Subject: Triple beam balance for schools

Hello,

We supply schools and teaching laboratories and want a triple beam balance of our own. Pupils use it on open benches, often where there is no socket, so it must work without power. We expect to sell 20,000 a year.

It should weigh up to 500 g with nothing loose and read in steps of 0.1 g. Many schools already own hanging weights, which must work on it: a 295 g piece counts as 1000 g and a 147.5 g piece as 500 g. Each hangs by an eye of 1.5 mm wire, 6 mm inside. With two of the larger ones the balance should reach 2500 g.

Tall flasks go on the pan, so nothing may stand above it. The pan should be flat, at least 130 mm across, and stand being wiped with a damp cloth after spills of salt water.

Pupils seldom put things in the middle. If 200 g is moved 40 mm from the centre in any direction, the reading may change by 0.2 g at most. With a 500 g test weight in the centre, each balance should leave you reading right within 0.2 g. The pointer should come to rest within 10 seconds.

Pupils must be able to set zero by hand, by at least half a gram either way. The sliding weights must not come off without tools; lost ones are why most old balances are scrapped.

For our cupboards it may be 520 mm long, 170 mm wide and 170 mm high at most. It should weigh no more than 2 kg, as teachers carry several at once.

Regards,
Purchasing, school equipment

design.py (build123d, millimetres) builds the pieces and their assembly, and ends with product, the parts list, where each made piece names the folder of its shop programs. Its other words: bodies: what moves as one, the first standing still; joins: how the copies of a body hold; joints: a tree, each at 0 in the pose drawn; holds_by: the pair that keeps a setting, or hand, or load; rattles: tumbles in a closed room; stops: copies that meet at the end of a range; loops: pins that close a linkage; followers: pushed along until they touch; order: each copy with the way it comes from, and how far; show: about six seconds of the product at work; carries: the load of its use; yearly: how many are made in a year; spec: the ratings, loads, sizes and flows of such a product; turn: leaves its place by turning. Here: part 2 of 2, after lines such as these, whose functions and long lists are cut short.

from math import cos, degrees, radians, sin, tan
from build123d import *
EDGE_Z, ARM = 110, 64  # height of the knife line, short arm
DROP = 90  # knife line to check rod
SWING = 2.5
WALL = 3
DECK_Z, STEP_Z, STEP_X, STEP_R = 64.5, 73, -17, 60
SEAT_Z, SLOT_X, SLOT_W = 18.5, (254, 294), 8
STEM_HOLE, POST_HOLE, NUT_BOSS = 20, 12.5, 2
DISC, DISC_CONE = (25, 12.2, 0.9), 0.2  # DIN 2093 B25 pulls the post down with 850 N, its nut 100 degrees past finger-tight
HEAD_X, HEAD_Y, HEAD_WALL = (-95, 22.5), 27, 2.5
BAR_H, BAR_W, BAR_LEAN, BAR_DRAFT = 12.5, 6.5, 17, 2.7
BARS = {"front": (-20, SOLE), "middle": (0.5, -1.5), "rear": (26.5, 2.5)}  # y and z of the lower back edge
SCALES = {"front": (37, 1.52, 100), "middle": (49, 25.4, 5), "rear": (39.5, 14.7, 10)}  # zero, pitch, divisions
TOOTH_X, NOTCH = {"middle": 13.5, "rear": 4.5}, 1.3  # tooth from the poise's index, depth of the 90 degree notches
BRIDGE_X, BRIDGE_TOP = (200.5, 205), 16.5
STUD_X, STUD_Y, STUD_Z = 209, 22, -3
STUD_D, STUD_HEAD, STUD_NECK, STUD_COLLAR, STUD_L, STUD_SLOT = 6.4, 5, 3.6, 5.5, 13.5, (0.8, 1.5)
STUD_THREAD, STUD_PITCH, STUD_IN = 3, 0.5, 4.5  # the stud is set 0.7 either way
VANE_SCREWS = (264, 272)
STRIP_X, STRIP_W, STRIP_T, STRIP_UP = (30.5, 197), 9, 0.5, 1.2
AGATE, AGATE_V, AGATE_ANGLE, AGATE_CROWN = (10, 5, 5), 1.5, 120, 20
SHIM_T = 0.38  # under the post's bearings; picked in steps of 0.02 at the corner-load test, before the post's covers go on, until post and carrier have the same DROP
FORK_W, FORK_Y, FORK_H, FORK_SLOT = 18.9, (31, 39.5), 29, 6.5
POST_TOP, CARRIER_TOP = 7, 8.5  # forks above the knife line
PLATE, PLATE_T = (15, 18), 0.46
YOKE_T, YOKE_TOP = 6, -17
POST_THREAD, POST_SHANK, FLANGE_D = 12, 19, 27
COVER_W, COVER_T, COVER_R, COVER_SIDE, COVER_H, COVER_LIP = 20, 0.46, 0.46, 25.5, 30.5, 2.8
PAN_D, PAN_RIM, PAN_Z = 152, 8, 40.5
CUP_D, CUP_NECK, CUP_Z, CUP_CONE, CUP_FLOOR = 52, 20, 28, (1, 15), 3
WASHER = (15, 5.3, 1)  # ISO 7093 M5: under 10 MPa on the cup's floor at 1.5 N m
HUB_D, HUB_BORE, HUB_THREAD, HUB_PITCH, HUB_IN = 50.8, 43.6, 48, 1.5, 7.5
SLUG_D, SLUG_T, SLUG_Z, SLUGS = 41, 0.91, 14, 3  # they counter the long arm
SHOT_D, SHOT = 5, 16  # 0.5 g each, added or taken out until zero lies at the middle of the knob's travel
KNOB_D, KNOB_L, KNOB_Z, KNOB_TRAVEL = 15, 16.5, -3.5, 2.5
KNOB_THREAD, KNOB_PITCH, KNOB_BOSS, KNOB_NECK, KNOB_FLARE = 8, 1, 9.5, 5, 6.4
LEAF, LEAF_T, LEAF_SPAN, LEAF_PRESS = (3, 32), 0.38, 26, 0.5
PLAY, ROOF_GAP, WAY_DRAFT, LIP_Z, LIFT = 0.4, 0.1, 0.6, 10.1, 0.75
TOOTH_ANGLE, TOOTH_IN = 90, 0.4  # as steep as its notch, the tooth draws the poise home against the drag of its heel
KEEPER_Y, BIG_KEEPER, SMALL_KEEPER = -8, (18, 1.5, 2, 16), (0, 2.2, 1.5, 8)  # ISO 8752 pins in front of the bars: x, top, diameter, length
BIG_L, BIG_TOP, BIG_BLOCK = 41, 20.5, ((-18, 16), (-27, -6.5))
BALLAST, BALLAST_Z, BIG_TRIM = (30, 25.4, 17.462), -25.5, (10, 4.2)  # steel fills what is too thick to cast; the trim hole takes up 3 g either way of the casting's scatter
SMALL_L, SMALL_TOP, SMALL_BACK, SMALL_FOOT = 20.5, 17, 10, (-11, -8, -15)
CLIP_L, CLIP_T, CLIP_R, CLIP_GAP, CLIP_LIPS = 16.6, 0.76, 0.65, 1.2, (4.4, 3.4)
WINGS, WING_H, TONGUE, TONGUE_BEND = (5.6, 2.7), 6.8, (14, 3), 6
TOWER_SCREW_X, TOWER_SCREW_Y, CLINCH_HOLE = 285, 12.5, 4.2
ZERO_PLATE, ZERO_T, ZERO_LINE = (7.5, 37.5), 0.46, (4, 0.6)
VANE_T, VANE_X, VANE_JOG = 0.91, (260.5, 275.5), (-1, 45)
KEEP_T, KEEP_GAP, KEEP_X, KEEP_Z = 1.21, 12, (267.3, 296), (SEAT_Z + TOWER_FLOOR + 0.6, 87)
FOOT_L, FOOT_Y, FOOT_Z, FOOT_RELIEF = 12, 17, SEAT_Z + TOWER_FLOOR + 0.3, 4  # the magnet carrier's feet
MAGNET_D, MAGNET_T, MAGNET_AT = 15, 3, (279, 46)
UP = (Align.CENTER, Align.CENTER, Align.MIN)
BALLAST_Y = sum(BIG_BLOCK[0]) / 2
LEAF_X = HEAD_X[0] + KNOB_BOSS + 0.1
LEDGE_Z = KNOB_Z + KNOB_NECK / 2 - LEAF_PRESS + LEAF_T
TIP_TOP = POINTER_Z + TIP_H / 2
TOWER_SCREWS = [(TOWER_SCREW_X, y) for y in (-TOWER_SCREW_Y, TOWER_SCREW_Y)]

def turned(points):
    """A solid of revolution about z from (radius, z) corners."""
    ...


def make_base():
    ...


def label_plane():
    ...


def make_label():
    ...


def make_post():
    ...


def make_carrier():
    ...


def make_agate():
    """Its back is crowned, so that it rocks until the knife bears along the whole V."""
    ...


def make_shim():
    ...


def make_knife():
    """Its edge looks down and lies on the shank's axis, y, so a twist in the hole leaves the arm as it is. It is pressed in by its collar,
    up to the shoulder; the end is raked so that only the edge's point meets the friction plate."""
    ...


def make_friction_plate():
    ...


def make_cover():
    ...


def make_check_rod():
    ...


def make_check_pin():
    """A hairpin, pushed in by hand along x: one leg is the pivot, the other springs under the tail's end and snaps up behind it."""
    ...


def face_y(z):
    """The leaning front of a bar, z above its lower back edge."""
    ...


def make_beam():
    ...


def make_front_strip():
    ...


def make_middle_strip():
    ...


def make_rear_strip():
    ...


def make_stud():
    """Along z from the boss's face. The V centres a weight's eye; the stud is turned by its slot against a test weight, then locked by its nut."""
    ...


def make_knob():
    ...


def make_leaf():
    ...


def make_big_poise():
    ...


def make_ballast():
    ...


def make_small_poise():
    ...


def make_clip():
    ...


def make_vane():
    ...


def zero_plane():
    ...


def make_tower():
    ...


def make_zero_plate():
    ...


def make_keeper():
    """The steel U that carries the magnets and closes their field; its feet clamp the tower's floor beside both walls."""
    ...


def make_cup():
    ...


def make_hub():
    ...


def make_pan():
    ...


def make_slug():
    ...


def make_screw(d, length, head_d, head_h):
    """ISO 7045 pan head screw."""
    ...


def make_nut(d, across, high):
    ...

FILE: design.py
def make_washer(outer, inner, t, cone=0):
    """A plain washer, or a disc spring as fitted."""
    return turned([(inner / 2, cone), (outer / 2, 0), (outer / 2, t), (inner / 2, t + cone)])


def make_clinch_nut():
    """Self-clinching nut M3."""
    return turned([(1.5, -0.9), (CLINCH_HOLE / 2, -0.9), (CLINCH_HOLE / 2, 0), (3.15, 0), (3.15, 1.5), (1.5, 1.5)])

def make_spring_pin(d, long):
    """ISO 8752, as fitted; it runs down from z = 0."""
    with BuildPart() as pin:
        with Locations((0, 0, -long / 2)):
            Cylinder(d / 2, long)
            chamfer(pin.edges().filter_by(GeomType.CIRCLE), 0.1 * d)
            Hole(0.3 * d, long)
            Box(0.2, d, long, align=(Align.CENTER, Align.MAX, Align.CENTER), mode=Mode.SUBTRACT)
    return pin.part


def make_shot():
    with BuildPart() as ball:
        Sphere(SHOT_D / 2)
    return ball.part


def make_magnet():
    with BuildPart() as part:
        Cylinder(MAGNET_D / 2, MAGNET_T, align=UP)
        chamfer(part.edges().filter_by(GeomType.CIRCLE), 0.2)
    return part.part


def at_rest(name, length):
    """A heavy poise lies on its tooth and its heel: it leans about the point where the rims of the notch push."""
    about = Pos(TOOTH_X[name], 0, BAR_H + NOTCH * tan(radians(TOOTH_ANGLE / 2)))
    return about * Rot(0, -WAY_DRAFT - degrees(ROOF_GAP / (TOOTH_X[name] + length / 2)), 0) * about.inverse()


POST = Pos(0, 0, EDGE_Z)
BEAM = POST * Rot(0, SWING, 0)
LOAD = Pos((BEAM * Pos(-ARM, 0, 0)).position)
SIDES = (Rot(0, 0, 180), Rot(0, 0, 0))  # front, back
ACROSS, OVER = Rot(90, 0, 0), Rot(0, 180, 0)
SET_AT = {"front": 0, "middle": 1, "rear": 0}  # divisions from zero
POISE_X = {name: zero + SET_AT[name] * pitch for name, (zero, pitch, _) in SCALES.items()}
POISE = {name: BEAM * Pos(POISE_X[name], *BARS[name]) for name in BARS}
BIG, SMALL = POISE["middle"] * at_rest("middle", BIG_L), POISE["rear"] * at_rest("rear", SMALL_L)
STUDS = [BEAM * Pos(STUD_X, y, STUD_Z) * Rot(0, 90, 90) for y in (-STUD_Y, STUD_Y)]
STRIP = {name: BEAM * Pos(0, y - BAR_W, z) * Rot(90 - BAR_LEAN, 0, 0) * Pos(0, STRIP_UP, 0) for name, (y, z) in BARS.items()}
KNOB = BEAM * Pos(HEAD_X[0] - KNOB_TRAVEL, 0, KNOB_Z) * Rot(0, 90, 0)
FORKS = [(place * side, top) for place, top in ((POST, POST_TOP), (LOAD, CARRIER_TOP)) for side in SIDES]
AGATE_Y = FORK_Y[1] - PLATE_T - 0.14 - AGATE[1] / 2

if __name__ == "__main__":
    agate, knife, plate, cover, stud, slug = make_agate(), make_knife(), make_friction_plate(), make_cover(), make_stud(), make_slug()
    shim, pin, magnet, vane_screw, stud_nut = make_shim(), make_check_pin(), make_magnet(), make_screw(2, 5, 4, 1.6), make_nut(STUD_THREAD, 5.5, 1.5)
    shot, clinch_nut, tower_screw = make_shot(), make_clinch_nut(), make_screw(3, 8, 5.6, 2.4)
    assembly = Compound(children=[
        Pos() * make_base(),  # Base-1
        label_plane().location * make_label(),  # Label-1
        POST * make_post(),  # Post-1
        Pos(0, 0, STEP_Z - WALL - NUT_BOSS) * OVER * make_washer(*DISC, DISC_CONE),  # Disc spring-1
        Pos(0, 0, STEP_Z - WALL - NUT_BOSS - DISC[2] - DISC_CONE) * OVER * make_nut(POST_THREAD, 18, 10.8),  # Post nut-1
        LOAD * make_carrier(),  # Carrier-1
        *[place * side * Pos(0, AGATE_Y, 0) * agate for place in (POST, LOAD * OVER) for side in SIDES],  # Bearing
        *[POST * side * Pos(0, AGATE_Y, AGATE_V - AGATE[2] - SHIM_T) * shim for side in SIDES],  # Bearing shim
        *[place * Pos(0, FORK_Y[1] - 0.04, top - 0.2 - PLATE[1] / 2) * ACROSS * plate for place, top in FORKS],  # Friction plate
        *[place * Pos(0, FORK_Y[1] + COVER_T + 0.02, top) * SIDES[0] * cover for place, top in FORKS],  # Cover
        Pos(0, 0, -DROP) * BEAM * ACROSS * make_check_rod(),  # Check rod-1
        *[place * Pos(0, 0, -DROP) * Plane.YZ.location * pin for place in (POST, LOAD)],  # Check pin
        BEAM * make_beam(),  # Beam-1
        *[place * side * knife for place in (BEAM, BEAM * Pos(-ARM, 0, 0) * OVER) for side in SIDES],  # Knife
        STRIP["front"] * make_front_strip(),  # Front strip-1
        STRIP["middle"] * make_middle_strip(),  # Middle strip-1
        STRIP["rear"] * make_rear_strip(),  # Rear strip-1
        *[place * stud for place in STUDS],  # Weight stud
        *[place * stud_nut for place in STUDS],  # Stud nut
        BEAM * make_vane(),  # Vane-1
        *[BEAM * Pos(x, 0, TIP_TOP + VANE_T) * vane_screw for x in VANE_SCREWS],  # Vane screw
        BEAM * Pos(LEAF_X + LEAF[0] / 2, 0, LEDGE_Z - LEAF_T) * make_leaf(),  # Knob spring-1
        KNOB * make_knob(),  # Zero knob-1
        BIG * make_big_poise(),  # Large poise-1
        BIG * Pos(0, BALLAST_Y, BALLAST_Z) * make_ballast(),  # Ballast-1
        BIG * Pos(BIG_KEEPER[0], KEEPER_Y, BIG_KEEPER[1]) * make_spring_pin(*BIG_KEEPER[2:]),  # Large poise pin-1
        SMALL * make_small_poise(),  # Small poise-1
        SMALL * Pos(SMALL_KEEPER[0], KEEPER_Y, SMALL_KEEPER[1]) * make_spring_pin(*SMALL_KEEPER[2:]),  # Poise pin-1
        POISE["front"] * make_clip(),  # Clip poise-1
        LOAD * make_cup(),  # Cup-1
        LOAD * Pos(0, 0, YOKE_TOP + CUP_FLOOR) * make_washer(*WASHER),  # Cup washer-1
        LOAD * Pos(0, 0, YOKE_TOP + CUP_FLOOR + WASHER[2]) * make_screw(5, 14, 9.5, 3.7),  # Cup screw-1
        *[LOAD * Pos(0, 0, SLUG_Z + k * SLUG_T) * slug for k in range(SLUGS)],  # Slug
        *[LOAD * Pos(0, 0, SLUG_Z + SLUGS * SLUG_T + SHOT_D / 2) * place * shot for place in PolarLocations(SLUG_D / 3, SHOT)],  # Shot
        LOAD * make_hub(),  # Hub-1
        LOAD * make_pan(),  # Pan-1
        Pos() * make_tower(),  # Tower-1
        zero_plane().location * Pos(ZERO_PLATE[0] / 2, 0) * make_zero_plate(),  # Zero plate-1
        Pos() * make_keeper(),  # Magnet carrier-1
        *[Pos(MAGNET_AT[0], 0, MAGNET_AT[1]) * side * Pos(0, KEEP_GAP / 2, 0) * ACROSS * magnet for side in SIDES],  # Magnet
        *[Pos(x, y, FOOT_Z + KEEP_T) * clinch_nut for x, y in TOWER_SCREWS],  # Clinch nut
        *[Pos(x, y, SEAT_Z - WALL) * OVER * tower_screw for x, y in TOWER_SCREWS],  # Tower screw
    ])


def point(place, x=0, y=0, z=0):
    return list((place * Pos(x, y, z)).position)


def way(x, y, z, place=BEAM):
    """A direction of the beam, or of another place."""
    return list((place * Pos(x, y, z)).position - place.position)


def copies(name, count, first=1):
    return [f"{name}-{k}" for k in range(first, first + count)]


def made(folder, material, finish, **more):
    return {"folder": folder, "material": material, "finish": finish, **more}


def thread(male, d, pitch, start, end):
    return {"male": male, "d": d, "pitch": pitch, "from": start, "to": end}


def poise_range(name, left, right):
    return [HEAD_X[1] + left - POISE_X[name], BRIDGE_X[0] - right - POISE_X[name]]


def cover_steps(k):
    """A cover and its friction plate come in from the side, under the pan's rim, and slide down over their fork."""
    out = -1 if k % 2 else 1
    return [{"group": f"cover {k}", "steps": [{"put": [f"Cover-{k}"]}, {"put": [f"Friction plate-{k}"], "path": [[0, -2 * out, 0], [0, 0, -35]]}]},
            {"put": [f"@cover {k}"], "path": [[0, 0, COVER_SIDE + 0.5], [0, 50 * out, 0]]}]


BEIGE, BLACK = "#b3a584 paint", "#15171c paint"
ALONG, RISE, Y = way(1, 0, 0), way(0, 0, 1), [0, 1, 0]
RANGES = {"front": poise_range("front", CLIP_L / 2 + WINGS[0], CLIP_L / 2 + WINGS[1]), "middle": poise_range("middle", BIG_L / 2, BIG_L / 2 + 0.8), "rear": poise_range("rear", SMALL_L / 2, SMALL_L / 2 + 1.2)}
TURNS = 360 * KNOB_TRAVEL / KNOB_PITCH

product = {
    "name": "Triple beam balance",
    "yearly": 20000,
    "pieces": {
        "Base": made("base", "aluminium A380", BEIGE),
        "Label": made("label", "PVC", "white plastic"),
        "Post": made("post", "zinc", BLACK, threads=[thread(True, POST_THREAD, 1.75, [0, 0, STEP_Z - EDGE_Z - 3], [0, 0, STEP_Z - EDGE_Z - POST_SHANK])]),
        "Carrier": made("carrier", "zinc", BLACK),
        "Friction plate": made("friction_plate", "spring steel", "blackened steel"),
        "Cover": made("cover", "stainless steel 304", "polished stainless steel", set=True),
        "Bearing shim": made("bearing_shim", "stainless spring steel 301", "stainless steel"),
        "Check rod": made("check_rod", "brass C260", "brass"),
        "Check pin": made("check_pin", "stainless spring steel 301", "stainless steel", flexible=True),
        "Beam": made("beam", "aluminium A380", BLACK, threads=[thread(False, KNOB_THREAD, KNOB_PITCH, [HEAD_X[0], 0, KNOB_Z], [HEAD_X[0] + KNOB_BOSS, 0, KNOB_Z]),
                                                               *[thread(False, STUD_THREAD, STUD_PITCH, [STUD_X, y, STUD_Z], [STUD_X - STUD_IN - 1, y, STUD_Z]) for y in (STUD_Y, -STUD_Y)]]),
        "Knife": made("knife", "tool steel O1", "steel"),
        "Front strip": made("front_strip", "PC", "white plastic"),
        "Middle strip": made("middle_strip", "PC", "white plastic"),
        "Rear strip": made("rear_strip", "PC", "white plastic"),

        "Weight stud": made("weight_stud", "cold-heading steel C10C", "nickel", threads=[thread(True, STUD_THREAD, STUD_PITCH, [0, 0, STUD_COLLAR - STUD_PITCH], [0, 0, -STUD_IN])]),
        "Vane": made("vane", "aluminium 5052-H32", "aluminium"),
        "Knob spring": made("knob_spring", "spring steel", "blackened steel", flexible=True),
        "Zero knob": made("zero_knob", "brass C360", "nickel", threads=[thread(True, KNOB_THREAD, KNOB_PITCH, [0, 0, 1.6], [0, 0, KNOB_BOSS - 0.2])]),
        "Large poise": made("large_poise", "zinc", BEIGE, set=True),
        "Ballast": made("ballast", "mild steel S235", "zinc steel"),
        "Small poise": made("small_poise", "zinc", BEIGE),
        "Clip poise": made("clip_poise", "brass C260", "brass", set=True),
        "Cup": made("cup", "ABS", "#b3a584 plastic", threads=[thread(False, HUB_THREAD, HUB_PITCH, [0, 0, CUP_Z], [0, 0, CUP_Z - HUB_IN - 1])]),
        "Slug": made("slug", "mild steel S235", "zinc steel"),
        "Hub": made("hub", "stainless steel 304", "stainless steel", threads=[thread(True, HUB_THREAD, HUB_PITCH, [0, 0, CUP_Z - HUB_IN], [0, 0, CUP_Z - 2.5])]),
        "Pan": made("pan", "stainless steel 304", "polished stainless steel"),
        "Tower": made("tower", "ABS", "#b3a584 plastic"),
        "Zero plate": made("zero_plate", "aluminium 5052-H32", "white paint"),
        "Magnet carrier": made("magnet_carrier", "steel DC01", "zinc steel"),

        "Bearing": {"bought": "self-aligning agate V bearing for balances 10 x 5 x 5, 120 degrees", "material": "agate", "finish": "#9a8f86 plastic", "grams": 0.6},
        "Disc spring": {"bought": "conical spring washer DIN 2093 B25, pressed by 0.5", "material": "spring steel 51CrV4", "finish": "blackened steel", "grams": 2.64},
        "Post nut": {"bought": "ISO4032 M12"},
        "Stud nut": {"bought": "ISO4035 M3"},
        "Large poise pin": {"bought": "slotted spring pin ISO 8752 2 x 16, heavy duty, 2.82 kN", "material": "spring steel", "finish": "steel", "grams": 0.236},
        "Poise pin": {"bought": "slotted spring pin ISO 8752 1.5 x 8, heavy duty, 1.58 kN", "material": "spring steel", "finish": "steel", "grams": 0.066},
        "Vane screw": {"bought": "ISO7045 M2x5"},
        "Cup washer": {"bought": "large or penny washer ISO7093 M5, 15 x 1, zinc steel", "material": "mild steel", "finish": "zinc steel", "grams": 1.21},
        "Cup screw": {"bought": "ISO7045 M5x14"},
        "Shot": {"bought": "BALL 5", "rattles": True},
        "Clinch nut": {"bought": "CLINCH M3"},
        "Tower screw": {"bought": "ISO7045 M3x8"},
        "Magnet": {"bought": "MAGNET 15x3"},
    },
    "bodies": {
        "frame": ["Base-1"],
        "beam": ["Beam-1", *copies("Knife", 4), "Front strip-1", "Middle strip-1", "Rear strip-1", *copies("Weight stud", 2), *copies("Stud nut", 2), "Vane-1", *copies("Vane screw", 2), "Knob spring-1"],
        "pan": ["Carrier-1", *copies("Bearing", 2, 3), *copies("Friction plate", 2, 3), *copies("Cover", 2, 3), "Check pin-2", "Cup-1", "Cup washer-1", "Cup screw-1", *copies("Slug", SLUGS), *copies("Shot", SHOT), "Hub-1", "Pan-1"],
        "rod": ["Check rod-1"],
        "knob": ["Zero knob-1"],
        "large poise": ["Large poise-1", "Large poise pin-1", "Ballast-1"],
        "small poise": ["Small poise-1", "Poise pin-1"],
        "clip": ["Clip poise-1"],
    },
    "joins": [
        *[[knife, "Beam-1", "press"] for knife in copies("Knife", 4)],
        *[[cover, fork, "stake"] for cover, fork in zip(copies("Cover", 4), ["Post-1"] * 2 + ["Carrier-1"] * 2)],
        *[[f"{name} strip-1", "Beam-1", "glue"] for name in ("Front", "Middle", "Rear")],
        *[[magnet, "Magnet carrier-1", "glue"] for magnet in copies("Magnet", 2)],  # unlike poles facing
        *[[nut, "Magnet carrier-1", "press"] for nut in copies("Clinch nut", 2)],
        *[[slug, under, "rests"] for slug, under in zip(copies("Slug", SLUGS), ["Cup-1", *copies("Slug", SLUGS)])],
        ["Check pin-1", "Post-1", "snap"], ["Check pin-2", "Carrier-1", "snap"], ["Poise pin-1", "Small poise-1", "press"], ["Large poise pin-1", "Large poise-1", "press"],
        ["Large poise-1", "Ballast-1", "stake"], ["Label-1", "Base-1", "glue"], ["Zero plate-1", "Tower-1", "glue"],
        ["Hub-1", "Pan-1", "weld"],  # TIG stitches from below
    ],
    "joints": [
        {"name": "swing", "type": "hinge", "on": "frame", "moves": "beam", "at": point(POST), "axis": Y, "range": [-2 * SWING, 0], "holds_by": "load"},
        {"name": "load edge", "type": "hinge", "on": "beam", "moves": "pan", "at": point(LOAD), "axis": Y},
        {"name": "check", "type": "hinge", "on": "frame", "moves": "rod", "at": point(POST, z=-DROP), "axis": Y},
        {"name": "zero", "type": "screw", "on": "beam", "moves": "knob", "at": point(KNOB), "axis": ALONG, "pitch": KNOB_PITCH, "range": [-TURNS, TURNS], "holds_by": ["Knob spring-1", "Zero knob-1"]},
        {"name": "grams", "type": "slide", "on": "beam", "moves": "clip", "at": point(POISE["front"]), "axis": ALONG, "range": RANGES["front"], "holds_by": ["Clip poise-1", "Beam-1"]},
        # The two heavy poises lie on their bars by their weight, and rock up on their heel as the tooth rides out of a notch; lip, ledge and pin keep them on
        {"name": "hundreds", "type": "turn-slide", "on": "beam", "moves": "large poise", "at": point(POISE["middle"], -BIG_L / 2, 0, BAR_H), "axis": ALONG, "about": [0, -1, 0], "range": {"slide": RANGES["middle"], "turn": [0, 1]}, "holds_by": ["Large poise-1", "Beam-1"]},
        {"name": "tens", "type": "turn-slide", "on": "beam", "moves": "small poise", "at": point(POISE["rear"], -SMALL_L / 2, 0, BAR_H), "axis": ALONG, "about": [0, -1, 0], "range": {"slide": RANGES["rear"], "turn": [0, 2.2]}, "holds_by": ["Small poise-1", "Beam-1"]},
    ],
    "followers": [{"joint": "hundreds.turn", "between": ["Large poise-1", "Beam-1"], "toward": -1}, {"joint": "tens.turn", "between": ["Small poise-1", "Beam-1"], "toward": -1}],
    "loops": [{"between": ["rod", "pan"], "at": point(LOAD, z=-DROP), "axis": Y}],
    "stops": [
        *[{"joint": "swing", "at": at, "between": ["Beam-1", "Tower-1"]} for at in (-2 * SWING, 0)],
        {"joint": "zero", "at": TURNS, "between": ["Zero knob-1", "Beam-1"]}, {"joint": "zero", "at": -TURNS, "between": ["Zero knob-1", "Knob spring-1"]},
        *[{"joint": joint, "at": at, "between": [copy, "Beam-1"]} for joint, name, copy in (("grams", "front", "Clip poise-1"), ("hundreds.slide", "middle", "Large poise-1"), ("tens.slide", "rear", "Small poise-1")) for at in RANGES[name]],
    ],
    "order": [
        {"put": ["Base-1"]},
        {"put": ["Post-1"], "from": [0, 0, 1], "travel": 70},
        {"put": ["Disc spring-1"], "from": [0, 0, -1], "travel": 75},
        {"put": ["Post nut-1"], "from": [0, 0, -1], "travel": 75},
        {"put": ["Bearing shim-1"], "from": [0, -1, 0], "travel": 12},
        {"put": ["Bearing shim-2"], "from": [0, 1, 0], "travel": 12},
        {"put": ["Bearing-1"], "from": [0, -1, 0], "travel": 12},
        {"put": ["Bearing-2"], "from": [0, 1, 0], "travel": 12},
        {"put": ["Carrier-1"], "from": [0, 0, 1], "travel": 70},
        {"group": "beam", "steps": [
            {"put": ["Beam-1"]},
            {"put": ["Knife-1", "Knife-3"], "from": [0, -1, 0], "travel": 15},
            {"put": ["Knife-2", "Knife-4"], "from": [0, 1, 0], "travel": 15},
            *[step for k in (1, 2) for step in (
                {"group": f"stud {k}", "steps": [{"put": [f"Weight stud-{k}"]}, {"put": [f"Stud nut-{k}"], "from": way(-1, 0, 0), "travel": 10}]},
                {"put": [f"@stud {k}"], "from": ALONG, "travel": 10})],
            {"put": ["Knob spring-1"], "from": way(0, 0, -1), "travel": 20},
            {"put": ["Zero knob-1"], "from": way(-1, 0, 0), "travel": 25},
            {"put": ["Front strip-1", "Middle strip-1", "Rear strip-1"], "path": [way(0, -3, 0), way(0, 0, 30)]},
            {"put": ["Vane-1"], "path": [way(0, 0, 1), way(0, 15, 0)]},
            {"put": copies("Vane screw", 2), "from": RISE, "travel": 10},
            {"put": ["Clip poise-1"], "from": way(0, 1, 0), "travel": 11},
        ]},
        {"put": ["@beam"], "from": [0, 0, 1], "travel": 60},
        {"put": ["Bearing-3"], "from": [0, -1, 0], "travel": 12},
        {"put": ["Bearing-4"], "from": [0, 1, 0], "travel": 12},
        *cover_steps(3), *cover_steps(4),
        {"put": ["Check rod-1"], "from": [0, 0, -1], "travel": 35},
        {"put": copies("Check pin", 2), "path": [[0, -13, 0], [0, 0, -30]]},
        {"group": "tower", "steps": [
            {"put": ["Magnet carrier-1"]},
            {"put": copies("Clinch nut", 2), "from": [0, 0, 1], "travel": 70},
            {"put": copies("Magnet", 2), "from": [-1, 0, 0], "travel": 25},
            {"put": ["Tower-1"], "from": [1, 0, 0], "travel": 50},
            {"put": ["Zero plate-1"], "from": [0, -1, 0], "travel": 10},
        ]},
        {"put": ["@tower"], "from": [1, 0, 0], "travel": 70},
        {"put": copies("Tower screw", 2), "from": [0, 0, -1], "travel": 30},
        {"put": ["Cup-1"], "from": [0, 0, 1], "travel": 45},
        {"put": ["Cup washer-1"], "from": [0, 0, 1], "travel": 60},
        {"put": ["Cup screw-1"], "from": [0, 0, 1], "travel": 60},
        *[{"put": [slug], "from": [0, 0, 1], "travel": 25} for slug in copies("Slug", SLUGS)],
        {"put": copies("Shot", SHOT), "from": [0, 0, 1], "travel": 25},
        {"group": "pan", "steps": [{"put": ["Pan-1"]}, {"put": ["Hub-1"], "from": [0, 0, -1], "travel": 15}]},
        {"put": ["@pan"], "from": [0, 0, 1], "travel": 20},
        # Until their pins are home, the heavy poises roll on and off the finished balance
        {"group": "large poise", "steps": [{"put": ["Large poise-1"]}, {"put": ["Ballast-1"], "from": way(0, 0, -1, BIG), "travel": 20}]},
        {"put": ["@large poise"], "turn": {"at": point(POISE["middle"], 0, -6, BAR_H), "axis": ALONG, "angle": 9}, "path": [way(0, 0.3, 3.3), way(0, 7.7, 0), way(0, 4, -35), way(0, 60, 0)]},
        {"put": ["Small poise-1"], "turn": {"at": point(POISE["rear"], 0, face_y(LIP_Z) - PLAY, LIP_Z), "axis": ALONG, "angle": 65}, "from": way(0, 0, 1), "travel": 30},
        # Corner-load test: the post's forks are still open, so bearings and shims slide out sideways. Only then are its covers put on and staked
        *cover_steps(1), *cover_steps(2),
        # Span test with 500 g and 100 g: each heavy poise is drilled to suit this beam, and then pinned on it
        {"put": ["Large poise pin-1"], "path": [way(0, 0, -32, BIG), way(0, -60, 0)]},
        {"put": ["Poise pin-1"], "path": [way(0, 0, -30, SMALL), way(0, 40, 0)]},
        {"put": ["Label-1"], "from": [0, -1, 0], "travel": 20},
    ],
    "show": [
        {"move": {"hundreds.slide": -SCALES["middle"][1]}, "seconds": 0.8},
        {"move": {"swing": -1.7 * SWING}, "seconds": 0.7},
        {"move": {"swing": -0.7 * SWING}, "seconds": 0.6},
        {"move": {"swing": -SWING}, "seconds": 0.5},
        {"move": {"grams": 75 * SCALES["front"][1], "swing": 0}, "seconds": 1},
        {"move": {"tens.slide": 6 * SCALES["rear"][1]}, "seconds": 1.1},
        {"move": {"hundreds.slide": 3 * SCALES["middle"][1]}, "seconds": 1.3},
    ],
    "carries": [{"on": ["Pan-1"], "newtons": 25.6}],
    "spec": {"size": [465, PAN_D, 153], "loads": [{"on": "Pan-1", "newtons": 25.6, "way": [0, 0, -1]}, *[{"on": stud, "newtons": 2.9, "way": [0, 0, -1]} for stud in copies("Weight stud", 2)]]},
}
